**Product**
A foldable GPS camera quadcopter with a camera stabilised in roll and tilt.

**Who it is for**
Hikers and travellers who film outdoors. They leave larger aircraft at home because these don't fit a day bag and take time to set up.

**Use**
- Flying mass below 650 g.
- 30 minutes of hover on one battery.
- Full lift of at least 1.8 times the weight, for gusts.
- Folded with its propellers on: within 240 x 170 x 95 mm.
- Unfolds by hand, without tools. Nothing may work loose or lean at full lift.
- Holds its place by satellite, and by sight near the ground. Senses an obstacle ahead.

**Camera**
- 4K picture, level through 30° of bank either way.
- Looks from the horizon to straight down.
- With the camera level, at least 10 mm of air under it on flat ground.

**Battery and card**
- Battery swapped without tools.
- Charged through a USB Type-C receptacle (8.94 x 3.26 mm).
- A microSD card (15 x 11 x 1 mm) can be changed from outside.

**Environment**
- Dry weather, 0 to 40 °C, take-off from grass and paving.

**Volume and cost**
- 60,000 a year.
- A middle-priced product: cost matters, but not at the expense of flight time or a steady picture.

**Maker**
- A plastics moulder with its own toolroom, small-metalwork suppliers and a board line. Motors, cells, camera and radio modules are bought.
- No two-shot presses.
- Assembly is by hand with screwdrivers and simple nests, so pieces should go in from few directions.

**Design reasoning**

**What the brief loads**

At 585 g the weight is 5.74 N, or 1.43 N a rotor in hover. I estimate hover torque at 0.019 N m and allow 0.04 N m at most. Thrust and torque both rise with speed squared, so full thrust is 1.43 x 0.04 / 0.019 = 3.0 N a rotor. Two rough cases come on top: a landing with the whole weight on one foot, and a nose-first knock that stops the battery at 50 g.

**Decisions**

1. **Rotor size follows from flight time.** Three cells of 3.7 V and 3.5 Ah hold 38.9 Wh. At 72 W that lasts 0.54 h, or 32 minutes. The rotors are 194 mm across. Ideal hover power goes with 1/diameter, so a 150 mm rotor would ask nearly 72 x 194 / 150 = 93 W and land after about 25 minutes. The motor axes stand 256 mm apart in front, 260 behind and 207 lengthwise, which leaves 13 mm between the front and rear discs.

2. **Arms fold at two levels.** Fixed arms fail at once: the rear motors alone are 260 mm apart against 170. Hinges with vertical pins at x ±33.5 and y ±85 let the front arms fold back and the rear ones forward, each by 96.5°. With all four at one height the folded arms would collide, since their motor axes pass each other by 24 mm along the flank. Clearing the 27.4 mm pods would push the hinges 51 mm further apart, and a 214 mm aircraft would grow to 265. So the front arms' undersides lie at 48.8 mm and the rear ones' at 10.

3. **The front legs must fold too.** A fixed leg under a folded front pod would stand in the folded rear arm. Each leg turns 90° on a 2 mm pin into the arm's underside. The whole foot lies outside the pin, so weight presses the leg against its stop and doesn't fold it. The aerials stand in the legs, far from the boards.

4. **The fuselage seam holds the arms.** The seam runs at 56 mm in front and steps down to 19 mm behind, so it passes through both pairs of arm openings. Upper and lower shell trap the arm roots, and four hinge pins and two tail screws join the shells. The insert in the upper shell places each pin. The lower holes are 3.4 mm for a 3 mm pin, since the two shells shrink differently.

5. **One spring does three jobs in each arm hinge.**
   - *Force:* 1 mm wire, three active coils, 18.8 N/mm x 2.38 mm = 45 N.
   - *Holding the arm square:* the spring presses a ring of 14.6 mm diameter against the upper cheek. It resists 45 x 7.3 = 329 N mm. Full thrust on a rear arm asks 3.0 x (98.3 - 7.3) = 273 N mm.
   - *Holding it open, and folded:* three-lobed acetal cams stop 11.75° short of their seat at either end and keep pressing the arm against its stop. With 45° ramps at a mean radius of 2.7 mm that is 0.12 N m before friction, against the motor's reaction of 0.04.

6. **Direct drive.** The outrunners turn 1,050 rpm/V, so they give 9.1 mN m an ampere and need about 4.7 A at 0.04 N m, idle current included; the motor is rated for 5 A. At 8,500 rpm the back-EMF is 8.1 V of 11.1. Four motors take about 19 A, under the 25 A fuse and the cells' 20 A for seconds. Each shaft runs in two 3 x 7 x 3 mm bearings. Blades of PA6-GF30 swing on pivots, so they fold.

7. **A triangle of cells, dropped in from above.** Three 18.6 mm cells in a row need 56.6 mm, and the fuselage is about 51 wide. Two below and one above fit a 40 mm tub. A button on each flank moves 1.25 mm and frees a hook that engages by 0.65. The case and cell holders are flame-retardant PC-ABS.

8. **The battery tray closes the hull again.** The opening cuts 81 mm out of the upper shell. The tray's end walls serve as bulkheads: a tongue on each stands between lugs under the roof, with 0.03 mm of play a side.

9. **A balanced gimbal on soft mounts.** A U-shaped yoke carries the camera between the pitch motor and an MR85 bearing. The motor's 5.2 g at 17.1 mm would load the roll axis with 0.87 mN m, nearly all of its motor's rated 1 mN m. Two steel rings, 4.6 g at 16.2 mm, give back 0.72. Four silicone dampers, estimated at 0.5 N/mm each, put the bounce near 39 Hz, below the rotors' 95 Hz in hover.

10. **Sensors sit where they see.** The satellite module lies under the plastic canopy, the laser sensor behind the nose window, the flow sensor in the belly. The video module makes up to 5 V x 0.6 A = 3 W. A pad takes this to a finned aluminium plate over the belly vents.
11. **It lands before the battery is flat.** The battery board counts the charge, and lowers the count when the cells' voltage or temperature shows that they will give less, as cold and worn cells do. At 7% the flight controller brings the aircraft down by itself; the pilot can still steer it sideways. With new, warm cells at their nominal energy that is after 0.93 x 38.9 / 72 = 0.502 h, or 30.1 minutes of hover, and keeps 2.7 Wh, or 2.3 minutes. At 2 m/s this is enough for 2.3 x 60 x 2 = 276 m of descent. The controller allows 120 m above the take-off point, which leaves some for ground that falls away.

**Leads across the joints**

- Three phase wires and two lamp wires pass beside each hinge tube; the front arms add a coaxial lead. A rubber grommet grips them in the arm.
- Each arm's phase and lamp wires end in one five-way plug. Two keys stop a plug from entering its neighbour's socket.
- The camera's lead runs through the hollow 5 mm pivot. It and the pitch motor's lead lie in open channels of the yoke and cross the roll axis in loops, so neither has to pass through the roll motor's shaft.

**Making**

- *Shells, canopy, camera housing:* ABS, injection moulded and painted, mostly 1.2 to 1.3 mm walls. Slides form the vents in the flanks and the tail.
- *Arms, strips, legs, yoke:* PC-ABS. Arms are channels open below, so a core can form them; a welded strip closes each into a box that resists twist. One strip design serves both rear arms.
- *Lamp covers and windows:* PC; light strips, lenses and windows come from polished tools.
- *Rubber feet:* separate and glued, as there is no two-shot press.
- *Hinge pins* are cold headed, *balance rings* stamped, the *heat spreader* sawn from an extrusion.
- *Bought:* motors, cells, camera, radio and sensor modules, connectors, bearings, 54 screws.

**Assembly and service**

1. Build each arm: motor, wires, spring, sliding cam, strip, then leg bracket or lamp cap.
2. Fit belly board, heat spreader, video module and gimbal bay into the lower shell; hang the gimbal.
3. Stand the hinge pins on a nest and set fixed cams and arms over them.
4. Lay in the main board, screw the tray over it, plug in the arms from above.
5. Add nose and top, then drive pins and tail screws from below. Fit the propellers.
6. Join cells, holders and board in the open, lower them into the tub, weld the cover on.

A blade changes with two screws. A motor's wires are closed into the arm, so the arm is the spare part, and changing it means lifting the top. A front arm's aerial lead must also be unplugged, on the left from the receiver under the tray, on the right from the video module.

**Check against the brief**

| Target | Verdict |
|---|---|
| Below 650 g | Met: 585 g |
| 30 min hover | Likely missed: 32 min by calculation, using the full charge, and 30.1 until the automatic landing starts, if the cells give their nominal 38.9 Wh. At hover's 6.5 A they give less, and 30 min needs 72 x 0.5 / 0.93 = 38.7: they must hold more, or hover must take less power. An aircraft that runs flat in the air can fall on someone, so before release flight tests must show 30 min with the charge kept for this landing, and that this charge brings it down safely, also at 0 °C, where cells give less |
| Lift 1.8 times weight | To be tested: 2.1 estimated |
| Folded 240 x 170 x 95 mm | Met: about 214 x 152 x 86, blades swung forward, camera at its worst tilt |
| Unfolds by hand, arms firm at full lift | Unfolding met: no tools, and 56 N x 2.7 / 98 = 1.5 N at the pod before friction; lean not shown: 329 N mm against 273 leaves 7.7 N, or 0.4 mm of spring travel, for the spring's tolerance and the plastic's creep, which must be worked out; working loose to be tested |
| Level through 30° of bank | Met: stops at 35° |
| Horizon to straight down | Met: stops at 100° down |
| 10 mm under the level camera | Met: 11.9 mm, and 11.3 under the yoke; without power the yoke may hang rolled to its stop, which leaves 2.8 |
| Battery, USB-C and card access | Met: two push-buttons free the battery, its port's opening is 9.4 x 3.6 mm and the card's slot 12 x 1.6; the battery has to come out to be charged, since its port faces the tail |
| Position hold, obstacle sensing, 4K picture | To be tested |
| 0 to 40 °C, grass and paving | To be tested; at 40 °C the cells may warm by 20 K before the landing call at 60. The vents are open to dust, and need a mesh if it harms the boards |
| 60,000 a year, hand assembly | No two-shot pieces; tool life and press hours still to be worked out. The body goes together mostly from above and below, but the gimbal needs four directions; assembly time not costed |
| Middle price | Not costed; parts, tools and labour have to be priced |

**Weak spots still open**

- A landing above 329 / 99 = 3.3 N on a front foot tips its arm within the hinge's play until the spring sets it back. The whole weight, 5.7 N, does this, so the strength of cheeks and pin must be worked out for it.
- In the 50 g knock the cells alone push with 0.144 x 50 x 9.81 = 71 N. Whether the tray's front wall and screws bear this isn't shown, and has to be calculated.
- A full yaw command twists the hull by an estimated 1.1°, with a twisting mode near 25 Hz. The flight controller's tuning must allow for it.
- The shells' inside corners are sharp and may crack first in a crash. Radii are missed here: about half the wall, 0.65 mm, would be usual, but the room for them beside boards, hinges and tray has to be worked out corner by corner. They need drop tests.

The model still has these sharp corners.

design.py (build123d, millimetres) builds the pieces and their assembly, and ends with product, the parts list, where each made piece names the folder of its shop programs. Its other words: bodies: what moves as one, the first standing still; joins: how the copies of a body hold; joints: a tree, each at 0 in the pose drawn; stops: copies that meet at the end of a range; followers: pushed along until they touch; springs: their two ends; cables: drawn only; order: each copy with the way it comes from, and how far; show: about six seconds of the product at work; limbs: a latch, tab or flap that bends as part of its piece; yearly: how many are made in a year; spec: the ratings, loads, sizes and flows of such a product; drives: what moves each axis; tools: tool points with their payload; balances: it walks, flies, swims or balances. Part 1 of 4:

FILE: design.py
"""Folding GPS camera quadcopter with a two-axis gimbal. The nose points to -y; +x is the aircraft's left."""

import math
from functools import cache
from itertools import pairwise

from build123d import *


# Mouldings
WALL, RIB, DRAFT = 1.3, 1.0, 0.7
GAP = 0.2  # between mouldings that part or pass each other
BOSS_D, PILOT_D, CLEAR_D = 3.8, 1.3, 1.9  # for 1.7 tapping screws
LEAD_IN = 0.3
WELD_RIDGE = (0.3, 0.5)  # height and width of the energy director, which the ultrasonic horn melts into the other piece

# Fuselage: plans are the left half, from nose to tail, as (x, y, radius)
BELLY_Z, CHINE_Z, CHIN_Z = 3.3, 7.2, 41.8
NOSE_Y, MOUTH_Y, TAIL_Y = -108.5, -74.5, 86.7
REAR_SEAM, FRONT_SEAM = 19, 56
SEAM = [(-130, FRONT_SEAM), (-21, FRONT_SEAM, 3), (-14, REAR_SEAM, 5), (120, REAR_SEAM)]
UPPER_PLAN = [(24.6, NOSE_Y - 0.45, 3), (28, -99.5), (24.3, -96), (25.5, -5, 900), (25, 48, 350), (21.8, TAIL_Y, 5.5)]
LOWER_PLAN = [(23.8, NOSE_Y + 0.45, 2.1), (27.1, -99.7), (23.3, -96.4), (25.5, 5, 900), (25, 48, 350), (21.8, TAIL_Y, 5.5)]
BELLY_SECTION = [(18.6, BELLY_Z), (27, CHINE_Z + 1.2), (35, CHINE_Z + 1.3), (35, 70)]
BELLY_SIDE = [(-120, 9.5), (MOUTH_Y, 9.5, 6), (-69, BELLY_Z), (83, BELLY_Z), (90, 10.5), (90, 70), (-120, 70)]
MOUTH_PLAN = [(21, MOUTH_Y), (30, MOUTH_Y + 9), (30, 100)]
CHIN_PLAN = [(22, NOSE_Y + 0.6, 7), (27, -96), (27, -60)]
STEP_SECTION = [(19.2, 0), (19.5, 7.8), (21.8, 8), (28, 14), (34, 14), (34, 0)]
STEP_SIDE = [(-90, -1), (-20, -1), (-31, 16), (-90, 16)]
MOUTH_HALF, SILL_Z, BAY_HALF, BAY_Y = 18.6, 11.5, 19.6, -104.6
CHIN_PANEL = [(18.4, 40), (14.6, 48.6, 1.5)]
DECK_Z, DECK_SLOPE = 69.6, 0.11  # the sloping top of the nose, from its front edge
CROWN_Y, CROWN_Z, CROWN_ALONG, CROWN_ACROSS = 30, 82.6, 1100, 200  # the back: highest point and radii
VENT_PANEL, VENT_Y, VENT_PITCH, VENTS = (-6, 38, 25.5, 35), -2.2, 5.2, 8
TAIL_PANEL, GRILLE_Z, GRILLE_PITCH = (7.6, 26, 74), (5.6, 15.5), 3.9
CARD_SLOT, NOTCH_STEM, NOTCH_X = (-53, -41, 6.3, 7.9), (-49, -45, 4.9, 6.6), 18.75  # a T-shaped notch in each flank; the left one is open for the memory card
BELLY_PANEL, LAMP_AT, MESH_AT, FLOW_Y = (15.6, -14.5, 29.5), (6.8, -6.5), (6.8, 21), 7.5
FOOT_AT = (15, 62.5)
BEZEL_HALF, BEZEL_Z, BEZEL_HIGH, NECK_HALF, NECK_HIGH = 24.3, 60, 17, 19.5, 12.6
LASER_EYES, LASER_DOT = [(3.2, 11), (-6.3, 3.4)], (7.2, 1.6, 2)  # x and diameter; x, y and diameter
CANOPY_HALF, CANOPY_Y, CANOPY_RAKE, CANOPY_EDGE = 22.6, (-107.7, -31.5), 0.25, 1.8
CANOPY_ROWS = [(-112, 79.4, 71.6), (-90, 81, 74.2), (-60, 81.3, 76.8), (-20, 80.9, 79.8)]  # y, height in the middle and at the edge
CANOPY_SCREWS = [(15.5, -97), (17, -41)]

# Shoulders and arm hinges
PIVOT_X, PIVOT_Y, SWEEP, FOLD = 33.5, 85, 11, 96.5
FRONT_Z, REAR_Z = 48.8, 10  # undersides of the arms
CHEEK, HINGE_PLAY, SHOULDER_ROUND, SHOULDER_BEVEL, INNER_BEVEL = 5.8, 0.3, 6, 2.4, 1.2
FRONT_SHOULDER = [(19, -104.7), (44.8, -94.6), (44.8, -60), (35.5, -55), (33, -51), (33, -44), (27, -36), (26.8, -32.5), (19, -32.5)]
REAR_SHOULDER = [(11, 84), (25.5, 98.4), (45, 98.4), (45, 76), (40.5, 70), (31, 65), (30.5, 59.5), (26.6, 51), (11, 51)]
FRONT_TOP, FRONT_TOP_SLOPES, REAR_TOP = (44, -60, 70.6), (-0.24, 0.085), 31.6
TAIL_SCREW = (24.5, 78.3)
TAIL_CLEAR, TAIL_RECESS, TAIL_BOSS = 2, 3.5, 5.4  # in the lower shell, with room for the two shells to shrink differently
STOP_Y, OPEN_STOP, STOP_THICK = 68, 8.4, 1.6  # ribs that the folded and the open arms lie against
PIN_D, PIN_HEAD, PIN_SOCKET, PIN_THREAD, PIN_RELIEF, PIN_SEAT = 3, (5, 1.8), (2, 1.2), (2.5, 3.6), (1.9, 0.7), -3.7
INSERT, INSERT_HOLE = (3.5, 4), (3.2, 5)  # heat-set: the knurl melts 0.15 into the wall
CAM_D, CAM_RISE, CAM_RAMP, CAM_LOBES, CAM_SEAT = 7.6, 1.2, 25, 3, -2.3  # the ramps slope at 45 degrees and are greased
FIXED_BASE, SLIDING_BASE, CAM_KEY, KEY_PLAY = 3.9, 2.4, (2.6, 5.1, 2), 0.1  # two opposed keys: width, reach and height
JOURNAL_PLAY, KEY_REST = 0.1, 2.7  # on diameter; the height at which a loose arm's sliding cam is caught
PIN_BORE, PIN_MOUTH = PIN_D + JOURNAL_PLAY, 3.7  # the pin guides the sliding cam and is the arm's upper journal
PIN_CLEAR = 3.4  # ISO 273 medium, in the lower cheek and its fixed cam: the upper shell's insert alone places the pin
CAM_LEAD = (360 / CAM_LOBES - FOLD) / 2  # the cams are this far from their seat at either stop, and press the arm against it
CAM_LIFT = CAM_RISE * CAM_LEAD / CAM_RAMP + 0.02
CAM_TOP = CAM_SEAT + FIXED_BASE + CAM_RISE + CAM_LIFT + SLIDING_BASE
# The spring presses the thrust ring against the upper cheek, which holds the arm square under thrust.
THRUST_RING = (12.6, 14.6)  # it runs in silicone grease, which PC and ABS bear, so that the cams can snap the arm home
HINGE_SPRING = dict(wire=1, outer=6.6, active_coils=3, free_length=9.6)

# Arms: x from the hinge to the motor, z from the underside, +y the side toward which the arm folds
ARM_HALF, ARM_HIGH, CREASE, BARREL_D, ARM_DRAFT = 6.3, 14.3, 6.8, 15.8, 1
ROOF_ROOT, ROOF_TIP = (5.2, 14.1), (3.2, 13.7)  # half width and height of the ridge
FRONT_ARM, REAR_ARM = 96.3, 98.3
POD_D, POD_BLEND, POD_DROP, FRONT_RIM, REAR_RIM = 27.4, 6, 2.1, 14.3, 7.7
SEAT_DEEP, POD_FLOOR = 3, 1.5
LIGHT_X, LIGHT_LONG, LIGHT_HIGH, LIGHT_WIDE = 46.5, 29, 3.8, 5
STRIP, STRIP_ROOT, ARM_RIBS, GROMMET_X, TONGUE_X = 1.2, (13.6, 2.4), (16.8, 28, 64, 76), (17.6, 20.6), (22, 27)
WELD_X, WELD_SEAM = (8, 17), (4.8, 5.35)  # the strip's seams end so far from the hinge's and the motor's axis; their inner and outer edge
REAR_CAP_Z, PAD_LONG, PAD_WIDE, PAD_HIGH, PAD_SEAT = -5.3, 15, 5.6, 3.6, 0.3
LAMP_BOARD, FRONT_LAMP_Y, REAR_LAMP_X = (14, 6, 0.8), -1.7, 3.2
MOTOR_SCREW_HEAD = 4.8  # a washer head: 14 MPa on the plastic at 200 N

# Legs: x outward from the motor's axis, z as for the arms
LEG_PIVOT, LEG_PIN = (2.2, 0.8), (2, 12)
LEG_FACE, LEG_RELIEF, LEG_STEP_Z, LEG_KNEE_Z, LEG_FIN_END = 3.3, 5.5, -15.8, -17.8, -31.8
FIN_HALF, KNUCKLE_R, SOLE = 2.8, 3.4, 1.5
WASHER, WASHER_GAP, LEG_PIN_TIGHT = (2, 5, 1), 0.8, 0.02  # rubber, squeezed by a fifth
LEG_TOP, LEG_FOOT = (6.4, 12.4), (5.2, 10.2)  # half width, and x of the outer face
AERIAL, AERIAL_AT = (0.6, 5, 25), (LEG_RELIEF + 1.95, -32.5)  # x, and z of its lower end
LEG_SEAM = [(7.2, 0), (7.2, -16.5), (5.2, -18.8), (5.2, -50)]
DETENT_X, DETENT_HALF, DETENT_BARB = (8.8, 9.85), 2.6, (10.3, 4.5)  # a finger on the leg, and its barb's tip
CATCH, CATCH_WALL = (10.1, 4.2), 11.2  # the bracket's nose, which bends the finger by 0.33

# Motors and propellers
BELL_D, MOTOR_HIGH, BASE_D, BASE_HIGH, MOTOR_SHAFT = 26.4, 17, 24.4, 2.8, 3
MOTOR_HOLES = [(8 * math.cos(math.radians(a)), 8 * math.sin(math.radians(a))) for a in (0, 120, 240)]  # M2 on a circle of 16
STATOR_D, STATOR_Z, SLOTS, POLES, BEARINGS_Z = 22, (5.6, 11.6), 12, 14, (0.4, 9.7)
HUB_D, HUB_BASE, HUB_GAP, HUB_CAP, HUB_POST, BLADE_PIVOT = 16, 2.5, 2.7, 2.5, 3.5, 4
HUB_LUG = (2.4, 1.4)
ROTOR_R, ROOT_D, ROOT_HIGH, BLADE_SWING = 97, 7.4, 2.6, (-86.4, 88.3)
# radius, leading and trailing edge, pitch angle, thickness, rise; the blades cone upward, clear of the rear shoulders
BLADE_ROWS = [(6, 2.9, -2.9, 0, 2.2, 0), (9, 3, -3.1, 4, 2.2, 0), (14, 3.8, -4.4, 14, 2.1, 0.3), (22, 6.5, -9, 23, 1.9, 0.8), (34, 8.6, -12.6, 21, 1.7, 1.4),
              (50, 8.4, -11.6, 16, 1.5, 2.2), (68, 6.6, -9, 12, 1.3, 3.1), (85, 3.8, -6.8, 10, 1.2, 4), (93, 1.2, -5.8, 9, 1.1, 4.4), (ROTOR_R, -1.8, -5, 9, 1, 4.6)]
BLADE_EDGE = 0.85

# Gimbal: about the point where its axes cross
GIMBAL, GIMBAL_ROLL, GIMBAL_TILT = (0, -100, 22.3), -6, -10
CAMERA_HALF, CAMERA_R, CAMERA_SPLIT, CAMERA_FACE, CAMERA_CORNER = 12.6, 10.4, -4.5, -11.2, 5
LENS_X, LENS_D, OVAL, FACEPLATE = 4.9, 7.6, (2.7, 14.4, 9.8), 1.2
CAMERA_SCREWS = [(-6, 6.4), (6, -6.4)]
DRUM_R, DRUM_X, CAP_X, KNOB = 9.6, (13, 19.8), 21.6, (8, 1.7)
BAR_Y, BAR_HALF, ARM_X, ROLL_DISC = (14.3, 18), 8.4, 16.2, 11
GIMBAL_MOTOR_D, GIMBAL_MOTOR_HIGH, GIMBAL_HOLES = 15, 5.4, 5  # M1.6 in both faces
GIMBAL_TAPPED, ROTOR_SCREW_SEAT = 1.7, BAR_Y[1] - 3.4
GIMBAL_SHAFT, GIMBAL_FLAT, GIMBAL_STUB, STOP_PEG = 3, 1.1, 3.6, (2, 1.1)
ROLL_LIMIT, TILT_DOWN, TILT_UP, ROLL_LUG = 35, 100, 70, (7.8, 8.8, 10)  # the lug's radii and half angle
DRUM_BORE, DRUM_FLOOR, HUB_X, PIVOT_LONG = 17.2, 14.2, (10.2, -9), 7.5
PIVOT_BEARING, FLEX_BORE, LEAD_WAY = (5, 8, 2.5), 4, 2.1  # MR85; the camera lead's tails, 3.5 wide, pass the pivot's bore
WEIGHT, PIVOT_D = (10.2, 17, 2), PIVOT_BEARING[0] - 0.02
MOUNT_Y, MOUNT_PLATE, MOUNT_Z, MOUNT_WALL = BAR_Y[1] + GIMBAL_MOTOR_HIGH, (15, -2, 33.5), 23.7, 1.4
DAMPERS, DAMPER_NECK, DAMPER_D, DAMPER_WALL = [(10.5, -97.5), (10.5, -71)], 6, 8.5, 0.5  # 0.5 N/mm each: the gimbal bounces at 39 Hz, the rotors turn at 95 and more
BAY_Z, BAY_BACK, BAY_SCREWS = 52.5, -62, [(19.4, -99.5), (19.4, -79)]
GIMBAL_BOARD, GIMBAL_BOARD_AT, GIMBAL_BOARD_SCREWS = (28, 29, 1), (0, -80.5, 56.7), [(0, -91.5), (0, -77)]

# Battery
BATTERY_SEAM = [(-31.3, 95), (-31, 72), (-7, 72, 5), (-3.5, 50, 5), (49, 50, 5), (50.2, 95)]
TUB_HALF, TUB_Y, TUB_Z = 20, (-30.3, 48.8), (35.4, 72.2)
CELL_D, CELL_LONG, CELL_Y, CELL_Z = 18.6, 65, -19.5, 46  # largest 18650 cell of IEC 61960
CELL_PITCH, CELL_CAP, HOLDER, HOLDER_PEG, INSULATOR = 19, 1.2, 1.2, (3, 4), (8, 18, 1)
CELLS = [(-CELL_PITCH / 2, CELL_Z), (CELL_PITCH / 2, CELL_Z), (0, CELL_Z + CELL_PITCH * math.sin(math.radians(60)))]
HOLDER_OUTLINE = [(13.5, 42.4, 1), (13.5, 48), (6.4, 58), (6.4, 64), (9.6, 68), (9.6, 73.6), (15.2, 73.6), (15.2, 66), (18.6, 52), (18.6, 36.8, 1)]
THERMISTOR, THERMISTOR_PADS = (2, 4), [(13, 3), (13, 5.6)]
TAB, TAB_LONG = (5, 0.2), 11
BUTTON_Y, BUTTON_Z, BUTTON_SIZE, BUTTON_X = 21.5, 57.6, (19, 8.6), 26.2
LATCH_X, LATCH_STOP, LATCH_TRAVEL, BARB_X, LIP_X, LIP_Z, SPRING_X = (21.6, 22.7), 23.3, 1.25, 23.45, 22.8, 48.6, (13.4, 25)
LATCH_PLAY, BUTTON_PLAY = 0.35, 0.3  # over the barbs, and over the power button's flange
LATCH_SPRING = dict(wire=0.4, outer=4, active_coils=7, free_length=15)
PACK_BOARD, PACK_BOARD_AT, PACK_WAIST = (32, 75.8, 1), (0, 10, 73.6), (11, 5)  # the waist passes the latch springs' seats
PACK_SCREWS = [(13.1, CELL_Y + 1.9), (13.1, CELL_Y + CELL_LONG - 1.9)]
USB_MOUTH, USB_OPENING = 49.3, (9.4, 3.6)  # USB Type-C receptacle, 8.94 x 3.26: its mouth lies 0.2 behind the case, where 0.45 is allowed
POWER_Y, GAUGE_Y, GAUGE_PITCH = 22, 10, 4
PLUG_Y, PLUG_SIZE, BLADES_X = -25.2, (17, 6), (-5.4, -1.8, 1.8, 5.4)
TRAY_Z, TRAY_TOP, COVER_RIBS = 33.8, 71.8, (2, 9, 34, 41)
# The tray's end walls are the fuselage's bulkheads: a tongue on each stands between two lugs under the upper shell's roof.
TRAY_TONGUES, TRAY_TONGUE = [(-31.9, 76.3), (50.4, 80.6)], (6, 2.6, 0.03)  # y and top; half width, depth between the lugs and play a side

# Power switch, bought
SWITCH_Z, SWITCH_TRAVEL = PACK_BOARD_AT[2] + PACK_BOARD[2], 0.25
TACT_SWITCH_W = 6  # body, both ways
TACT_SWITCH_H = 4.3  # height of the button's top over the board
TACT_SWITCH_HB = 3.5  # height of the body over the board
TACT_SWITCH_BUTTON = 3.5  # button diameter
TACT_SWITCH_RIM = 4.3  # height of the button's round part; below H if a square head for a cap stands on it
TACT_SWITCH_SQ = 0.0  # side of the square head, 0 if none
TACT_SWITCH_PX = 8  # terminals apart along x, middle of hole or pad
TACT_SWITCH_PY = 4.5  # terminals apart along y
TACT_SWITCH_LEG = 0.7  # terminal width
TACT_SWITCH_PIN = 0  # terminal length below the board's top, 0 for surface mount
TACT_SWITCH_SPAN = 9  # width over the terminals

# Boards and sensors
MAIN_BOARD, MAIN_BOARD_AT, MAIN_SCREWS = (41, 126, 1.2), (0, 7, 21), [(16.2, -25), (16.2, 42)]
RECEIVER, RECEIVER_AT = (9, 16, 2.4), (14.9, 13)
BAROMETER_AT, BAROMETER_FOAM = (9, 0), (8, 8, 6)
VIDEO_BOARD, VIDEO_AT, VIDEO_SCREWS = (35, 36, 1), (0, -47, 8.9), [(0, -62), (0, -32)]
SPREADER, SPREADER_Y, SPREADER_Z, FINS = (27, 49, 1), -65.8, 5.2, (5, 2.7, 0.9, 12)  # count, pitch, thickness and height of the fins
THERMAL_PAD, THERMAL_X, THERMAL_GAP = (16, 24, 1.5), -5.5, 1.15
BELLY_BOARD, BELLY_BOARD_AT, BELLY_SCREW = (30, 30, 1), (0, 0.5, 9), (11.5, FLOW_Y)
GPS_AT, GPS_SIZE, GPS_SCREWS = (0, -68, 71.5), 28, [(11.5, -79.5), (-11.5, -56.5)]
LASER_SCREW = 14.5

# Wiring: where the leads meet the boards, as (x, y)
LOOM_X, PHASE_D, LAMP_D, COAX_D, HARNESS_D, STRAND_D = 16.3, 1.1, 0.7, 0.8, 0.6, 0.8
ARM_PLUG_X, ARM_PLUG_Y, ARM_PLUG_PITCH, ARM_PLUG_HIGH = 15, {"front": -42, "rear": 59}, 2.5, (8, 14)  # socket's and plug's top over the board
ARM_PINS = {end: [y + math.copysign(ARM_PLUG_PITCH, y) * k for k in range(-2, 3)] for end, y in ARM_PLUG_Y.items()}  # three phases, then the lamp's plus and minus
LAMP_PADS = (-1.4, 1.4)
MAIN_PLUGS = {"satellite": (10, -52.4), "gimbal": (1.1, -52.4), "laser": (-6.8, -52.4), "video": (-14.7, -52.4), "belly": (0, 66.4)}
BELLY_PLUG, VIDEO_PLUG_Y = (0, 12), -58.3
GIMBAL_PLUGS = {"supply": (10.3, -85.5), "roll": (-7, -69.5), "pitch": (7, -69.5), "gyro": (-9.6, -84.8)}
CELL_TAPS = [(-12, -22.6), (-7.8, 45.4), (0, -21.4), (7.8, 45.4)]  # from the pack's minus to its plus


# Features that the mouldings share

def lean(height, angle=DRAFT):
    return abs(height) * math.tan(math.radians(angle))


def rect(x0, x1, y0, y1, r=0):
    return [(x0, y0, r), (x1, y0, r), (x1, y1, r), (x0, y1, r)]


def whole(half):
    """A symmetric outline from its +x half."""
    return [*half, *((-c[0], *c[1:]) for c in reversed(half))]


def pairs(places):
    return [(side * x, y) for x, y in places for side in (1, -1)]


def both(*shapes):
    return [s for shape in shapes for s in (shape, shape.mirror(Plane.YZ))]


def cut(*shapes):
    add(list(shapes), mode=Mode.SUBTRACT)


def contour(corners, z, inset):
    """The lines and arcs round a polygon of (x, y, radius), with every side moved in by inset."""
    points = [Vector(c[0], c[1], z) for c in corners]
    way = math.copysign(1, sum(a.cross(b).Z for a, b in zip(points, points[1:] + points[:1])))
    ends = []
    for k, corner in enumerate(corners):
        come, go = (points[k] - points[k - 1]).normalized(), (points[(k + 1) % len(points)] - points[k]).normalized()
        turn = math.atan2(come.cross(go).Z, come.dot(go))
        inward = Vector(0, 0, way).cross(come + go).normalized()
        tip, bulge = points[k] + inward * (inset / math.cos(turn / 2)), math.copysign(1, turn * way)
        r = max(corner[2] - bulge * inset, 0.1) if len(corner) > 2 and corner[2] else 0
        run = r * math.tan(abs(turn) / 2)
        ends.append((tip - come * run, tip + inward * (bulge * r * (1 / math.cos(turn / 2) - 1)), tip + go * run, r))
    edges = []
    for (start, middle, end, r), following in zip(ends, ends[1:] + ends[:1]):
        if r:
            edges.append(Edge.make_three_point_arc(start, middle, end))
        edges.append(Edge.make_line(end, following[0]))
    return edges


def tapered(corners, *levels, at=Plane.XY):
    """A prism with draft and bevels: the outline, moved in by each level's (z, inset)."""
    rings = [contour(corners, z, inset) for z, inset in levels]
    faces = [Face(Wire(rings[0])), Face(Wire(rings[-1]))]
    for low, high in pairwise(rings):
        for a, b in zip(low, high):
            if a.geom_type == GeomType.LINE:
                faces.append(Face(Wire.make_polygon([a @ 0, a @ 1, b @ 1, b @ 0])))
            elif math.hypot(*tuple(a.arc_center - b.arc_center)[:2]) < 1e-5:
                faces.append(Face.revolve(Edge.make_line(a @ 0, b @ 0), math.degrees(a.length / a.radius), Axis(a.arc_center, (a % 0).cross(a % 0.5))))
            else:
                faces.append(Face.make_surface_from_curves(a, b))
    return Solid(Shell(faces)).transform_shape(at.reverse_transform)


def drafted(corners, small, large, inset=0, angle=DRAFT, at=Plane.XY):
    """A rib or pocket that has the outline at the level small, and opens toward the level large."""
    return tapered(corners, (small, inset), (large, inset - lean(large - small, angle)), at=at)


def across(corners, x0=-60, x1=60, inset=0):
    """A side view (y, z), run through along x."""
    return tapered(corners, (x0, inset), (x1, inset), at=Plane.YZ)


FRONT = Plane.XZ  # a front view (x, z); its levels are -y


def along(corners, y0=-130, y1=130, inset=0):
    """A front view (x, z), run through along y."""
    return tapered(corners, (-y0, inset), (-y1, inset), at=FRONT)


def block(x0, x1, y0, y1, z0, z1):
    return Solid.make_box(x1 - x0, y1 - y0, z1 - z0, Plane((x0, y0, z0)))


def rod(x, y, d, z0, z1, at=Plane.XY):
    return Solid.make_cylinder(d / 2, abs(z1 - z0), Plane(at.from_local_coords((x, y, min(z0, z1))), at.x_dir, at.z_dir))


def boss(x, y, d, small, large, angle=DRAFT, at=Plane.XY):
    """A round post or hole of diameter d at the level small, with draft toward the level large."""
    way = at.z_dir * math.copysign(1, large - small)
    return Solid.make_cone(d / 2, d / 2 + lean(large - small, angle), abs(large - small), Plane(at.from_local_coords((x, y, small)), at.x_dir, way))


def turned(profile, at=Plane.XY):
    """A body of revolution from its (radius, z)."""
    return Solid.revolve(Face(Wire.make_polygon([(r, 0, z) for r, z in profile])), 360, Axis.Z).transform_shape(at.reverse_transform)


def sector(r0, r1, start, end, z0, z1, at=Plane.XY):
    """A part of a ring, between two angles."""
    face = Face(Wire.make_polygon([(*polar(r, start), z) for r, z in ((r0, z0), (r1, z0), (r1, z1), (r0, z1))]))
    return Solid.revolve(face, end - start, Axis.Z).transform_shape(at.reverse_transform)


def pin_hole(x, y, d, z0, z1):
    """A hole for the hinge pin, with a lead-in at z0."""
    r, step = d / 2, math.copysign(LEAD_IN, z1 - z0)
    return turned([(0, z0), (PIN_MOUTH / 2, z0), (r, z0 + step), (r, z1), (0, z1)], Plane((x, y, 0)))


def under(point, slope_x, slope_y):
    """All that lies below a sloping plane."""
    top = Plane(point, z_dir=(-slope_x, -slope_y, 1))
    return block(-300, 300, -300, 300, -200, 0).transform_shape(top.reverse_transform)


def polar(r, angle):
    return r * math.cos(math.radians(angle)), r * math.sin(math.radians(angle))


# The four hinges: place of the arm, and the sense in which it folds
HINGES = {
    "front left": (Location((PIVOT_X, -PIVOT_Y, FRONT_Z), -SWEEP), 1),
    "front right": (Location((-PIVOT_X, -PIVOT_Y, FRONT_Z), 180 + SWEEP), -1),
    "rear left": (Location((PIVOT_X, PIVOT_Y, REAR_Z), SWEEP), -1),
    "rear right": (Location((-PIVOT_X, PIVOT_Y, REAR_Z), 180 - SWEEP), 1),
}
CAM_CLOCK = 180 / CAM_LOBES - CAM_LEAD


# Fuselage skin: t is the depth below the outer face

@cache
def below_seam():
    return across([*SEAM, (120, -30), (-130, -30)], -80, 80)


@cache
def lower_flanks(t=0):
    return tapered(whole(LOWER_PLAN), (0, t + lean(REAR_SEAM)), (62, t - lean(62 - REAR_SEAM)))


@cache
def lower_hull(t=0):
    with BuildPart() as hull:
        add(tapered(whole(MOUTH_PLAN), (0, t + lean(CHIN_Z)), (64, t - lean(64 - CHIN_Z))))
        add(tapered(whole(CHIN_PLAN), (CHIN_Z + t, 1.6 + 0.5 * t), (CHIN_Z + 1.4 + 0.5 * t, 0.5 + t), (50 + 0.3 * t, 0.1 + t), (53 + 0.3 * t, t - 3.5), (64, t - 3.7)))
        add(lower_flanks(t), mode=Mode.INTERSECT)
        add(along(whole(BELLY_SECTION), inset=t), mode=Mode.INTERSECT)
        add(across(BELLY_SIDE, inset=t), mode=Mode.INTERSECT)
        cut(*both(along(STEP_SECTION, inset=-t) & across(STEP_SIDE, inset=-t)))
    return hull.part


@cache
def upper_flanks(t=0):
    return tapered(whole(UPPER_PLAN), (REAR_SEAM - 4, t - lean(4)), (90, t + lean(90 - REAR_SEAM)))


def deck_z(y):
    return DECK_Z + DECK_SLOPE * (y - NOSE_Y)


def below_deck(t=0):
    return under((0, NOSE_Y, DECK_Z - t), 0, DECK_SLOPE)


@cache
def below_crown(t=0):
    """The back of the fuselage, curved both ways."""
    drop = CROWN_ACROSS - math.sqrt(CROWN_ACROSS**2 - 32**2)
    top = CROWN_Z - t
    with BuildPart() as crown:
        with BuildSketch(FRONT.offset(-CROWN_Y)):
            with BuildLine():
                ThreePointArc((-32, top - drop), (0, top), (32, top - drop))
                Polyline((32, top - drop), (32, 0), (-32, 0), (-32, top - drop))
            make_face()
        spine = Axis((0, CROWN_Y, CROWN_Z - CROWN_ALONG), (1, 0, 0))
        revolve(axis=spine, revolution_arc=9)
    return crown.part.rotate(spine, -4.5)


@cache
def upper_hull(t=0):
    with BuildPart() as hull:
        add(below_deck(t) & block(-40, 40, -120, 10, 0, 100))
        add(below_crown(t) & block(-40, 40, 10, 100, 0, 100))
        add(upper_flanks(t), mode=Mode.INTERSECT)
    return hull.part


@cache
def shoulder(front, upper, t=0):
    """The upper or lower half of a left shoulder, rounded at its closed end and bevelled along its outer side."""
    plan, seam, z = (FRONT_SHOULDER, FRONT_SEAM, FRONT_Z) if front else (REAR_SHOULDER, REAR_SEAM, REAR_Z)
    way = 1 if upper else -1
    with BuildPart() as half:
        add(tapered(plan, (seam - way * 2, t - lean(2)), (seam + way * 30, t + lean(30))))
        if not upper:
            cut(under((0, 0, z - HINGE_PLAY - CHEEK + t), 0, 0))
        elif front:
            add(under(Vector(FRONT_TOP) - (0, 0, t), *FRONT_TOP_SLOPES), mode=Mode.INTERSECT)
        else:
            add(under((0, 0, REAR_TOP - t), 0, 0), mode=Mode.INTERSECT)
        cheek = max(half.faces(), key=lambda f: way * f.normal_at().Z)
        fillet(max(cheek.edges(), key=lambda e: abs(e.center().Y)), SHOULDER_ROUND - t)
        outer_side = max(half.faces(), key=lambda f: f.center().X)
        cheek = max(half.faces(), key=lambda f: way * f.normal_at().Z)
        rim = [e for e in outer_side.edges() if way * (e.center().Z - seam) > 0 and abs(e.center().Y) > outer_side.center().Y * (-1 if front else 1) - 3]
        rim += [e for e in cheek.edges() if e.center().X > 28 and abs(e.center().Y) < 75 and e not in rim]
        chamfer(rim, SHOULDER_BEVEL - 0.6 * t)
        if not front:
            inner_side = min((f for f in half.faces() if f.center().Y > 86), key=lambda f: f.center().X)
            chamfer([e for e in inner_side.edges() if way * (e.center().Z - seam) > 0 and e.center().X > 12], INNER_BEVEL - 0.6 * t)
        if front and upper:
            add(below_deck(t), mode=Mode.INTERSECT)
    return half.part


def hinge_of(front):
    place, sense = HINGES["front left" if front else "rear left"]
    return place, sense, place.position.Y, place.position.Z


@cache
def arm_opening(front, upper):
    """The room in which a left arm swings. The face that ends it is the stop of the open arm."""
    place, sense, y, z = hinge_of(front)
    end = -35.5 if front else 54
    stop = [tuple((place * Pos(u, -sense * ARM_HALF)).position)[:2] for u in (3, 22)]
    plan = [*stop, (58, end), (12, end), (12, y)]
    floor, ceiling = z - HINGE_PLAY, z + ARM_HIGH + HINGE_PLAY
    seam = FRONT_SEAM if front else REAR_SEAM
    return drafted(plan, ceiling, seam - 3) if upper else drafted(plan, floor, seam + 3)


def shoulder_shell(front, upper):
    """A left half shoulder: a tray for a cheek, with the flank running on behind it."""
    seam = FRONT_SEAM if front else REAR_SEAM
    flank = drafted(whole(UPPER_PLAN if upper else LOWER_PLAN), seam + (-3 if upper else 3), seam + (30 if upper else -20), inset=-0.6 if front and not upper else -0.15)
    return shoulder(front, upper) - (shoulder(front, upper, WALL) - flank) - (arm_opening(front, upper) - flank)


def wire_notches(upper):
    """Ways for the arms' wires from the shoulders into the fuselage."""
    front, rear = rect(20, 26.5, -90, -79), rect(16.5, 26, 81.8, 88.5)
    if upper:
        return both(drafted(front, FRONT_Z + 13.5, FRONT_SEAM - 2), drafted(rear, REAR_Z + 13, REAR_SEAM - 2))
    return both(drafted(front, FRONT_Z + 2, FRONT_SEAM + 2), drafted(rear, REAR_Z + 0.5, REAR_SEAM + 2))


def bezel_notch(upper):
    plan = rect(-NECK_HALF - 0.1, NECK_HALF + 0.1, NOSE_Y - 3, NOSE_Y + 3)
    return drafted(plan, BEZEL_Z + (NECK_HIGH / 2 + 0.1) * (1 if upper else -1), FRONT_SEAM + (-2 if upper else 2))


def mouth():
    """The gimbal's opening in the front wall."""
    return along([(-MOUTH_HALF, SILL_Z, 4), (MOUTH_HALF, SILL_Z, 4), (MOUTH_HALF + lean(36), SILL_Z + 36), (-MOUTH_HALF - lean(36), SILL_Z + 36)], MOUTH_Y - 2, MOUTH_Y + 3)


def tail_slots():
    """Seven slots, and the groove that joins their tops."""
    groove = drafted(rect(-3 * GRILLE_PITCH - 1, 3 * GRILLE_PITCH + 1, GRILLE_Z[1] - 1.6, GRILLE_Z[1] - 0.3), 0.5 - TAIL_Y, -TAIL_Y - 2, at=FRONT)
    return [groove, *(drafted(rect(k * GRILLE_PITCH - 1.2, k * GRILLE_PITCH + 1.2, *GRILLE_Z, 0.4), -80.5, -TAIL_Y - 2, at=FRONT) for k in range(-3, 4))]


def flank_notches():
    left, right = both(drafted(rect(*CARD_SLOT), NOTCH_X, 24, at=Plane.YZ) + drafted(rect(*NOTCH_STEM), NOTCH_X, 24, at=Plane.YZ))
    return left + drafted(rect(*CARD_SLOT), 17.4, 24, at=Plane.YZ), right


def pin_recesses():
    """Where the hinge pins and the two tail screws go in from below."""
    pins = [boss(PIVOT_X, y, PIN_HEAD[0] + 0.4, z + PIN_SEAT, z - 8) for _, _, y, z in map(hinge_of, (True, False))]
    return both(*pins, boss(*TAIL_SCREW, TAIL_RECESS, REAR_SEAM - 1.5, 2, angle=0.5))


def open_stop(front):
    """A rib that backs the shoulder's edge where the open arm meets it."""
    place, sense, y, z = hinge_of(front)
    rib = place * drafted(rect(OPEN_STOP - STOP_THICK / 2, OPEN_STOP + STOP_THICK / 2, -sense * 5, -sense * 15), CREASE, -CHEEK, angle=0.5)
    return (rib & shoulder(front, False, 0.4)) - arm_opening(front, False)


def fold_stop(front):
    place, sense, y, z = hinge_of(front)
    short = math.radians(90 + SWEEP - FOLD)
    x = PIVOT_X + (PIVOT_Y - STOP_Y - STOP_THICK / 2) * math.tan(short) - ARM_HALF / math.cos(short)
    return drafted(rect(23.2, x - 0.06, sense * -STOP_Y - STOP_THICK / 2, sense * -STOP_Y + STOP_THICK / 2), z + 6, z - CHEEK + 0.6, angle=0.5)


def make_lower_shell():
    floor = BELLY_Z + WALL / 2
    with BuildPart() as shell:
        add(lower_hull())
        add(both(shoulder_shell(True, False), shoulder_shell(False, False)))
        cut(lower_hull(WALL))
        add(below_seam(), mode=Mode.INTERSECT)
        # gimbal bay, nose and wire ways
        cut(mouth(), drafted(rect(-BAY_HALF, BAY_HALF, BAY_Y, MOUTH_Y + 0.5, 3), CHIN_Z - 1, CHIN_Z + 2), bezel_notch(False), *wire_notches(False))
        cut(along(whole(CHIN_PANEL), NOSE_Y - 2, NOSE_Y + 3) - tapered(whole(CHIN_PLAN), (CHIN_Z - 3, 1.2), (50, 0.5)))
        add([boss(x, y, BOSS_D, BAY_Z, CHIN_Z) for x, y in pairs(BAY_SCREWS)])
        # hinge seats, each with a keyed pocket for its fixed cam
        for front in (True, False):
            place, sense, y, z = hinge_of(front)
            base = z - HINGE_PLAY - CHEEK + WALL / 2
            seat = place * Rot(0, 0, sense * CAM_CLOCK)
            add(both(boss(PIVOT_X, y, 13, z - HINGE_PLAY, base), open_stop(front), fold_stop(front), drafted(rect(23.4, 42, y - RIB / 2, y + RIB / 2), z - 2.4, base) & shoulder(front, False, 0.4)))
            keyways = seat * block(-CAM_KEY[1] - KEY_PLAY, CAM_KEY[1] + KEY_PLAY, -CAM_KEY[0] / 2 - KEY_PLAY, CAM_KEY[0] / 2 + KEY_PLAY, CAM_SEAT, 0)
            cut(*both(boss(PIVOT_X, y, CAM_D + JOURNAL_PLAY, z + CAM_SEAT, z), keyways, pin_hole(PIVOT_X, y, PIN_CLEAR, z + PIN_SEAT, z)))
        add(both(boss(*TAIL_SCREW, TAIL_BOSS, REAR_SEAM, BELLY_Z + 1.6, angle=0.5)))
        cut(*pin_recesses(), *both(rod(*TAIL_SCREW, TAIL_CLEAR, 10, REAR_SEAM)))
        # posts and rails for the boards
        posts = [(x, y, MAIN_BOARD_AT[2]) for x, y in pairs(MAIN_SCREWS)] + [(x, y, VIDEO_AT[2]) for x, y in VIDEO_SCREWS] + [(x, y, BELLY_BOARD_AT[2]) for x, y in pairs([BELLY_SCREW])]
        add([boss(x, y, BOSS_D, z, floor) for x, y, z in posts])
        add(both(drafted(rect(5.5, 5.5 + RIB, -64, -19), SPREADER_Z, floor)))
        # ribs that stiffen the flanks and locate the upper shell
        for y, x in ((-8, 23.95), (20, 23.85), (42, 23.5)):
            rib = along([(17.6, floor), (17.9, 10), (x - 2.4, 12), (x - 2.2, REAR_SEAM + 2.5), (x, REAR_SEAM + 2.5), (x + 0.04, REAR_SEAM), (27, REAR_SEAM), (27, floor)])
            add(both(rib & drafted(rect(10, 30, y - RIB / 2, y + RIB / 2), REAR_SEAM + 3, BELLY_Z, angle=0.5) & lower_hull(WALL / 2)))
        cut(*[rod(x, y, PILOT_D, max(z - 7, BELLY_Z + 0.9), z) for x, y, z in posts], *[rod(x, y, PILOT_D, BAY_Z - 6, BAY_Z) for x, y in pairs(BAY_SCREWS)])
        # belly: sensor panel, foot seats and cooling holes
        half, y0, y1 = BELLY_PANEL
        cut(drafted(rect(-half, half, y0, y1, 4), BELLY_Z + 0.25, BELLY_Z - 1, angle=20), *both(drafted(rect(FOOT_AT[0] - 2.9, FOOT_AT[0] + 2.9, FOOT_AT[1] - 7.6, FOOT_AT[1] + 7.6, 1.1), BELLY_Z + PAD_SEAT, 2)))
        add(both(boss(*MESH_AT, 12, BELLY_Z + WALL + 0.4, floor)))
        cut(*both(boss(*MESH_AT, 10, BELLY_Z + 0.7, 2, angle=20), boss(*LAMP_AT, 10.6, BELLY_Z + 0.8, BELLY_Z, angle=50)))
        with BuildSketch(Plane.XY.offset(BELLY_Z - 1)):
            with Locations(*pairs([LAMP_AT])):
                Circle(5.3)
            with Locations((0, FLOW_Y)):
                Circle(2.3)
            with Locations(*pairs([MESH_AT])):
                Circle(0.55)
                for radius, count in ((2.05, 6), (4.1, 12)):
                    with PolarLocations(radius, count):
                        Circle(0.55)
            with Locations(*pairs([(10.8, -41.3)])), GridLocations(2.1, 2.4, 4, 21):
                Circle(0.55)
            with Locations((0, 76.5)), GridLocations(2.4, 2.2, 13, 3):
                Circle(0.55)
        extrude(amount=3, mode=Mode.SUBTRACT)
        cut(*[block(k * 3.7 - 1, k * 3.7 + 1, -71.2, -66.4, 2, 9) for k in range(-4, 5)], *tail_slots(), *flank_notches())
    return shell.part


def battery_room(inset=0):
    return across(BATTERY_SEAM, inset=inset)


def side_vents():
    y0, y1, z0, z1 = VENT_PANEL
    panel = drafted(rect(y0, y1, z0, z1, 2), 22, 28, at=Plane.YZ) - upper_flanks(0.3)
    return both(panel, *[drafted(rect(y - 0.9, y + 0.9, z0 + 1.8, z1 - 1.8, 0.6), 23, 27, at=Plane.YZ) for y in (VENT_Y + k * VENT_PITCH for k in range(VENTS))])


def tail_panel():
    half, z0, z1 = TAIL_PANEL
    return drafted(rect(-half, half, z0, z1, 6), -84, -89, at=FRONT) - upper_flanks(0.2)


def canopy_seats():
    return [(x, y, deck_z(y) - 3) for x, y in pairs(CANOPY_SCREWS)]


def canopy_sockets():
    return [boss(x, y, BOSS_D + 0.4, z, z + 6) for x, y, z in canopy_seats()]


def tray_lugs(y, top):
    """Two angles at an end of the battery opening, which take the tray's tongue between them and leave it free lengthwise."""
    half, deep, play = TRAY_TONGUE
    angle = [(0, -2), (8, -2), (8, RIB / 2), (RIB, RIB / 2), (RIB, 3), (0, 3)]
    lug = drafted([(half + play + u, y + math.copysign(1, y) * v) for u, v in angle], top - deep, top + 2, angle=0.5)
    return both((lug & upper_hull(WALL / 2)) - battery_room())


def make_upper_shell():
    with BuildPart() as shell:
        add(upper_hull())
        add(both(shoulder_shell(True, True), shoulder_shell(False, True)))
        cut(upper_hull(WALL), below_seam(), battery_room(), bezel_notch(True), *wire_notches(True))
        # a lip on each flank for the battery's latches
        add(both(along([(LIP_X, LIP_Z), (24.4, LIP_Z), (24.4, 50), (LIP_X + 0.5, 50), (LIP_X, 49.4)], BUTTON_Y - 8, BUTTON_Y + 8)))
        add([lug for y, top in TRAY_TONGUES for lug in tray_lugs(y, top)])
        # bosses for the hinge pins' inserts, races for the arms' thrust rings, and bosses for the tail screws
        for front in (True, False):
            place, sense, y, z = hinge_of(front)
            face, inside = z + ARM_HIGH + HINGE_PLAY, shoulder(front, True, WALL / 2)
            race = boss(PIVOT_X, y, THRUST_RING[1] + 0.2, face, face + 12) - boss(PIVOT_X, y, THRUST_RING[0] - 0.4, face + 12, face)
            ribs = [drafted(outline, face + 1, face + 12) for outline in (rect(23.4, 46, y - RIB / 2, y + RIB / 2), rect(PIVOT_X - RIB / 2, PIVOT_X + RIB / 2, y - 7, y + 7))]
            add(both(*[feature & inside for feature in (boss(PIVOT_X, y, 2 * INSERT[0], face, face + 12), race, *ribs)]))
            cut(*both(rod(PIVOT_X, y, INSERT_HOLE[0], face - 1, face + INSERT_HOLE[1])))
        add(both(boss(*TAIL_SCREW, 4.2, REAR_SEAM, REAR_TOP - WALL / 2)))
        cut(*both(rod(*TAIL_SCREW, PILOT_D, REAR_SEAM, REAR_SEAM + 8)))
        # deck: an opening for the satellite module, and sockets for the canopy
        cut(block(-16, 16, -90, -47, 66, 85))
        add([boss(x, y, BOSS_D + 2.6, z - WALL, z + 5) & below_deck(WALL / 2) for x, y, z in canopy_seats()])
        cut(*canopy_sockets(), *[rod(x, y, CLEAR_D, z - 3, z) for x, y, z in canopy_seats()])
        cut(*side_vents(), tail_panel())
    return shell.part


@cache
def canopy_skin(t=0):
    with BuildPart() as dome:
        for y, middle, edge in CANOPY_ROWS:
            with BuildSketch(FRONT.offset(-y)):
                with BuildLine():
                    ThreePointArc((-25, edge - 1.1 * t), (0, middle - t), (25, edge - 1.1 * t))
                    Polyline((25, edge - 1.1 * t), (25, 60), (-25, 60), (-25, edge - 1.1 * t))
                make_face()
        loft()
        rims = [contour(rect(-CANOPY_HALF, CANOPY_HALF, CANOPY_Y[0] + CANOPY_RAKE * (z - DECK_Z), -24, 7), z, t + 0.06 * (z - DECK_Z)) for z in (64, 84)]
        add(Solid.make_loft([Wire(rim) for rim in rims], ruled=True), mode=Mode.INTERSECT)
        fillet(max(dome.faces(), key=lambda f: f.center().Z).edges(), CANOPY_EDGE - t)
        add(drafted(rect(-30, 30, -115, CANOPY_Y[1] - t), 82, 60), mode=Mode.INTERSECT)
    return dome.part

def make_canopy():
    inside = canopy_skin(WALL / 2)
    posts = canopy_seats() + [(x, y, GPS_AT[2] + 1) for x, y in GPS_SCREWS]
    with BuildPart() as canopy:
        add(canopy_skin())
        cut(canopy_skin(WALL), below_deck())
        add([boss(x, y, BOSS_D, z, 84, angle=1.5) & inside for x, y, z in posts])
        cut(*[rod(x, y, PILOT_D, z, z + 4.3) for x, y, z in posts])
    return canopy.part


def bezel_face(inset):
    return rect(-BEZEL_HALF + inset, BEZEL_HALF - inset, -BEZEL_HIGH / 2 + inset, BEZEL_HIGH / 2 - inset, 3.6 - inset)


def bezel_windows():
    """Openings behind the window through which the mould forms the two ears."""
    return both(drafted(rect(NECK_HALF, NECK_HALF + 2.4, -4.2, 4.2), -1.5, 3))


def make_bezel():
    """z points forward from the nose's front face."""
    with BuildPart() as bezel:
        add(tapered(bezel_face(0), (0, 0), (1.5, 0.03), (2.1, 0.5)))
        add(tapered(rect(-NECK_HALF, NECK_HALF, -NECK_HIGH / 2, NECK_HIGH / 2), (0, 0), (-2.7, 0.04)))
        cut(drafted(rect(-NECK_HALF + 1.1, NECK_HALF - 1.1, -NECK_HIGH / 2 + 1.1, NECK_HIGH / 2 - 1.1), 0, -3))
        add(both(block(NECK_HALF - 1, NECK_HALF + 2.2, -4, 4, -2.7, -1.5), boss(LASER_SCREW, 0, BOSS_D, -4.5, 0)))
        cut(drafted(bezel_face(1.3), 1.1, 3), *bezel_windows(), *both(rod(LASER_SCREW, 0, PILOT_D, -4.5, 0)))
        cut(*[rod(x, 0, d - 1, -0.5, 2) for x, d in LASER_EYES])
    return bezel.part


def make_window():
    with BuildPart() as window:
        add(tapered(bezel_face(1.4), (0, 0), (1.3, 0.03)))
        cut(*[rod(x, 0, d, 1, 2) for x, d in LASER_EYES], rod(*LASER_DOT, 0.85, 2))
    return window.part


def make_belly_lens():
    with BuildPart() as lens:
        with BuildSketch(Plane.XZ):
            with BuildLine():
                Polyline((0, 0.6), (4.2, 0.6), (4.3, 1), (6.2, 1), (6.2, 0), (5.2, 0), (5.2, -0.4))
                TangentArc((0, -1), (5.2, -0.4), tangent=(1, 0))
                Line((0, -1), (0, 0.6))
            make_face()
        revolve(axis=Axis.Z)
    return lens.part


def make_foot_pad():
    with BuildPart() as pad:
        add(tapered(rect(-PAD_LONG / 2, PAD_LONG / 2, -PAD_WIDE / 2, PAD_WIDE / 2, 1), (0, 0), (-PAD_HIGH, 0.7)))
        add(along(whole([(PAD_LONG / 2 - 2, -PAD_HIGH - 0.1), (PAD_LONG / 2 + 0.4, 0.1)]), -5, 5), mode=Mode.INTERSECT)
    return pad.part


# Arms

def beam(length, t, z0):
    """The arm's ridged roof from z0 up; with t, the channel under it."""
    with BuildPart() as roof:
        for x, (ridge, top) in ((2, ROOF_ROOT), (length - 9, ROOF_TIP)):
            eaves = [(ARM_HALF - t - lean(CREASE, ARM_DRAFT), CREASE), (ridge - t, top - t)]
            with BuildSketch(Plane.YZ.offset(x)):
                Polygon(*whole([(ARM_HALF - t - math.copysign(lean(z0, ARM_DRAFT), z0), z0)] * (z0 < CREASE) + eaves), align=None)
        loft(ruled=True)
    return roof.part


def pod_floor(rim):
    return rim - SEAT_DEEP - POD_FLOOR


def bell_room(length, rim, t=0):
    """Room for the motor's bell where the arm is higher than the pod."""
    return turned([(0, rim - t), (POD_D / 2 + 0.1 + t, rim - t), (POD_D / 2 + 2.6 + t, rim + 8), (0, rim + 8)], Plane((length, 0, 0)))


def light_outline(grow=0):
    return rect(-LIGHT_LONG / 2 - grow, LIGHT_LONG / 2 + grow, -4, LIGHT_HIGH, 1.6)


def arm_room(front, t):
    """Channel, hinge barrel and pod, hollowed from below."""
    length, rim = (FRONT_ARM, FRONT_RIM) if front else (REAR_ARM, REAR_RIM)
    floor = pod_floor(rim) + (WALL - 0.1 - t)
    with BuildPart() as room:
        add(beam(length, t, -3))
        cut(boss(length, 0, POD_D + 0.4 - 2 * (WALL - 0.1 - t), floor, 20), *[bell_room(length, rim, t)] * (not front))
        add(boss(0, 0, BARREL_D - 2 * lean(13, ARM_DRAFT) - 2 * t + 0.2, ARM_HIGH - t - 0.1, -3, ARM_DRAFT))
        add(boss(length, 0, POD_D - 2 * t - 2 * lean(floor, ARM_DRAFT), floor, -3, ARM_DRAFT))
    return room.part


def barrel_notch():
    return drafted([(-0.8, 3.5), (-1.6, 9), (-10, 9), (-10, -3.6), (-3, -1.4)], 10.6, -1)


KEY_HOUSINGS = [[(3, -3.2), (6.2, -2.5), (7.6, -1.4), (7.6, 1.4), (6.2, 2.5), (3, 3.2)], [(-3, 3), (-5.7, 2.3), (-6.4, 1.2), (-6.6, -2.6), (-5.6, -4.2), (-2.6, -3.6)]]


def arm(front, sense):
    length, rim = (FRONT_ARM, FRONT_RIM) if front else (REAR_ARM, REAR_RIM)
    floor, top = pod_floor(rim), ARM_HIGH - WALL
    with BuildPart() as link:
        with BuildSketch() as plan:
            Circle(BARREL_D / 2)
            with Locations((length / 2, 0)):
                Rectangle(length, 2 * ARM_HALF)
            with Locations((length, 0)):
                Circle(POD_D / 2)
            fillet([v for v in plan.vertices() if abs(abs(v.Y) - ARM_HALF) < 0.01 and v.X > 20], POD_BLEND)
            fillet([v for v in plan.vertices() if abs(abs(v.Y) - ARM_HALF) < 0.01 and v.X < 20], 1.5)
        extrude(amount=CREASE, taper=ARM_DRAFT)
        add(beam(length, 0, CREASE))
        if not front:
            cut(bell_room(length, rim))
        for x, d, high in ((0, BARREL_D, ARM_HIGH), (length, POD_D, rim)):
            add(boss(x, 0, d - 2 * lean(CREASE, ARM_DRAFT) - 2 * lean(high - CREASE, 1.2), high, CREASE, angle=1.2))
        add(boss(length, 0, POD_D - 2 * lean(POD_DROP, 4), -POD_DROP, 0, angle=4))
        cut(arm_room(front, WALL - 0.1), barrel_notch())
        # hinge: a tube with two keyways for the sliding cam, and a thrust ring on top
        thrust = rod(0, 0, THRUST_RING[1], top + 0.5, ARM_HIGH + HINGE_PLAY - 0.02) - rod(0, 0, THRUST_RING[0], ARM_HIGH + 0.1, 16)
        add([boss(0, 0, CAM_D + 2.1, 0, top + 0.5, angle=0.5), thrust, *[drafted(housing, STRIP_ROOT[1], top + 0.5, angle=0.5) for housing in KEY_HOUSINGS]])
        # webs from the tube to the side that meets the stop, and over the wires to the other side
        inside = beam(length, 0.6, -1) + rod(0, 0, 14, 0, top + 0.5)
        add([drafted([(6, -0.8), (11.8, -5), (11.8, -5.7), (10.2, -5.7), (6, -2.4)], STRIP_ROOT[1], top + 0.5, angle=0.5) & inside,
             drafted(rect(-RIB / 2, RIB / 2, -7.1, -4.4), STRIP_ROOT[1], top + 0.5, angle=0.5)])
        add([drafted(web, 9.6, top + 0.5, angle=0.5) & inside for web in ([(6, 0.8), (11.8, 5), (11.8, 5.7), (10.2, 5.7), (6, 2.4)], rect(1.6, 2.6, 3.8, 7))])
        reach, half, mouth_r = CAM_KEY[1] + 0.2, CAM_KEY[0] / 2 + KEY_PLAY / 2, (CAM_D + JOURNAL_PLAY) / 2
        bore = turned([(0, 0), (mouth_r + LEAD_IN, 0), (mouth_r, LEAD_IN), (mouth_r - lean(top, 0.5), top), (0, top)])
        cut(bore, drafted(rect(-reach, reach, -half, half, 0.3), CAM_TOP + CAM_RISE + 0.5, 0, angle=0.5), pin_hole(0, 0, PIN_BORE, top, 16))
        # motor seat
        add([boss(length + x, y, MOTOR_SCREW_HEAD + 0.4, floor - 1.3, floor + 0.3) for x, y in MOTOR_HOLES[:1]])
        cut(boss(length, 0, BASE_D + 0.2, rim - SEAT_DEEP, rim + 1), rod(length, 0, 6, floor - 1, rim), block(length - 11.8, length - 8, -2.5, 2.5, floor - 1, rim))
        cut(*[rod(length + x, y, 2.2, floor - 2, rim) for x, y in MOTOR_HOLES])
        # a shoulder along each wall, to which the closing strip is welded, and ribs that end its way
        add([drafted(rect(WELD_X[0], length - WELD_X[1], side * WELD_SEAM[0], side * 6.2), STRIP, 12, angle=0.5) & beam(length, 0.6, -1) for side in (1, -1)])
        cut(block(WELD_X[0], length - WELD_X[1], -WELD_SEAM[1], WELD_SEAM[1], -1, STRIP))
        add([drafted(rect(x - RIB / 2, x + RIB / 2, side * (3.6 if x < LIGHT_X else 4.3), side * 6.2), STRIP, 12) & beam(length, 0.6, -1) for x in ARM_RIBS for side in (1, -1)])
        if front:
            cut(Pos(LIGHT_X, 0, 0) * along(light_outline(0.1), -8, -4))
        if sense < 0:
            mirror(about=Plane.XZ, mode=Mode.REPLACE)
    return link.part


def make_front_left_arm():
    return arm(True, 1)


def make_front_right_arm():
    return arm(True, -1)


def make_rear_left_arm():
    return arm(False, -1)


def make_rear_right_arm():
    return arm(False, 1)


def fin_pocket(t):
    """The hollow in a front arm's underside that takes the folded leg's fin."""
    knee, end = (FRONT_ARM + LEG_PIVOT[0] + z - LEG_PIVOT[1] for z in (LEG_KNEE_Z, LEG_FIN_END))
    deep, half = LEG_PIVOT[1] + KNUCKLE_R + 0.3, FIN_HALF + 0.25 + t
    return along([(end - 4.5, -1), (knee, deep), (FRONT_ARM, deep), (FRONT_ARM, -1)], -8, 8, -t) & drafted(rect(50, 110, -half, half), deep + t + 0.1, -3)


def strip(front, sense):
    """Closes the arm into a box. Its ring ties the hinge tube to both walls, and its two lugs shut the sliding cam and the spring in."""
    length, half, inner = FRONT_ARM if front else REAR_ARM, ARM_HALF - WALL + 0.06, WELD_SEAM[0] - 0.06
    with BuildPart() as cover:
        long, high = STRIP_ROOT
        add([block(0, length - 9, -half, half, 0, STRIP), block(0, long, -inner, inner, 0, high), boss(0, 0, BARREL_D - 2.4, high, 0, ARM_DRAFT)])
        cut(rod(0, 0, CAM_D + 2.16, 0, high))
        add(both(block(CAM_D / 2 + 0.25, CAM_KEY[1], KEY_PLAY - CAM_KEY[0] / 2, CAM_KEY[0] / 2 - KEY_PLAY, 0, KEY_REST)))
        # each edge lies in the wall's rebate, and carries a ridge for the weld
        (ridge, wide), edge = WELD_RIDGE, WELD_SEAM[1] - 0.04
        section = [(edge - wide, 0), (edge, 0), (edge, STRIP), (edge - wide / 2, STRIP + ridge), (edge - wide, STRIP)]
        add([across([(side * y, z) for y, z in section], WELD_X[0] + 0.1, length - WELD_X[1] - 0.1) for side in (1, -1)])
        add([block(*TONGUE_X, y, y + RIB, 1, high) for y in (inner - RIB, -inner)])
        if front:
            add(fin_pocket(RIB) & block(50, length - 9, -half, half, 0, 10))
            start, end, edge = LIGHT_X - LIGHT_LONG / 2 - 0.1, LIGHT_X + LIGHT_LONG / 2 + 0.1, LIGHT_WIDE - ARM_HALF + 0.1
            add(block(start - 2.4, end + 2.4, -inner, edge + STRIP, 1, high))  # a rim round the notch for the light strip
            cut(fin_pocket(0), block(start, end, -8, edge, -1, high))
        cut(boss(length, 0, POD_D - 2, -1, 8))
        if sense < 0:
            mirror(about=Plane.XZ, mode=Mode.REPLACE)
    return cover.part


def make_front_left_strip():
    return strip(True, 1)


def make_front_right_strip():
    return strip(True, -1)


def make_rear_strip():
    return strip(False, 1)


def make_light_strip():
    """It wraps the front arm's lower leading edge, and carries the lamp board on two ribs."""
    with BuildPart() as lens:
        add(along(light_outline(), -ARM_HALF - 1, LIGHT_WIDE - ARM_HALF))
        add(tapered(rect(-20, 20, -ARM_HALF, 5), (0, 0.4), (0.5, 0), (5, lean(4.5))), mode=Mode.INTERSECT)
        cut(drafted(rect(-20, 20, 1.2 - ARM_HALF, 5), 1.2, 5))
        add(both(block(LAMP_BOARD[0] / 2 - RIB, LAMP_BOARD[0] / 2, 1 - ARM_HALF, LIGHT_WIDE - ARM_HALF, 1, 3.6)))
    return lens.part


def cap_towers(rim, root):
    return [boss(x, y, MOTOR_SCREW_HEAD + 2.2, pod_floor(rim), root, angle=1) for x, y in MOTOR_HOLES[1:]]


def cap_recesses(rim):
    return [boss(x, y, MOTOR_SCREW_HEAD + 0.2, pod_floor(rim) - 1.3, -7, angle=0.8) for x, y in MOTOR_HOLES[1:]]


def make_leg_bracket():
    """Closes a front pod from below, and carries the leg between two lugs."""
    slot, (x, z) = FIN_HALF + WASHER_GAP, LEG_PIVOT
    with BuildPart() as bracket:
        add(rod(0, 0, POD_D - 2.55, -POD_DROP, -POD_DROP + 1.5))
        add(cap_towers(FRONT_RIM, -POD_DROP + 0.5))
        lug = along([(x - 3.4, -POD_DROP + 0.5), (x + 3.4, -POD_DROP + 0.5), (x + 2.8, z + 2.8, 2.5), (x - 2.8, z + 2.8, 2.5)])
        lug &= tapered(rect(-9, 9, slot, LEG_PIN[1] / 2), (-POD_DROP, -lean(z + POD_DROP)), (z + 3, lean(3)))
        add([lug, lug.mirror(Plane.XZ)])
        # a wall round the leg's finger, with the nose that catches it
        (tip, peak), top = CATCH, CATCH[1] + 0.7
        add(drafted(rect(x + 4.6, 14, -DETENT_HALF - 1.4, DETENT_HALF + 1.4), top, -POD_DROP + 0.5) & boss(0, 0, POD_D - 2.75, top, -POD_DROP, angle=0.5))
        cut(drafted(rect(x, CATCH_WALL, -DETENT_HALF - 0.3, DETENT_HALF + 0.3), top + 1, -3, angle=0.5) - along([(tip, peak), (tip + 0.8, top), (12, top), (12, peak - 3.1)], -4, 4))
        cut(block(x - 3.4, x + 4.6, -slot, slot, -3, 0), drafted(rect(-14, 0, -FIN_HALF - 0.3, FIN_HALF + 0.3), -3, 14, angle=0.5))
        cut(*cap_recesses(FRONT_RIM), *[rod(x, y, 2.2, 0, 14) for x, y in MOTOR_HOLES[1:]])
        cut(rod(x, z, LEG_PIN[0] - LEG_PIN_TIGHT, -6.1, 6.1, FRONT))
    return bracket.part
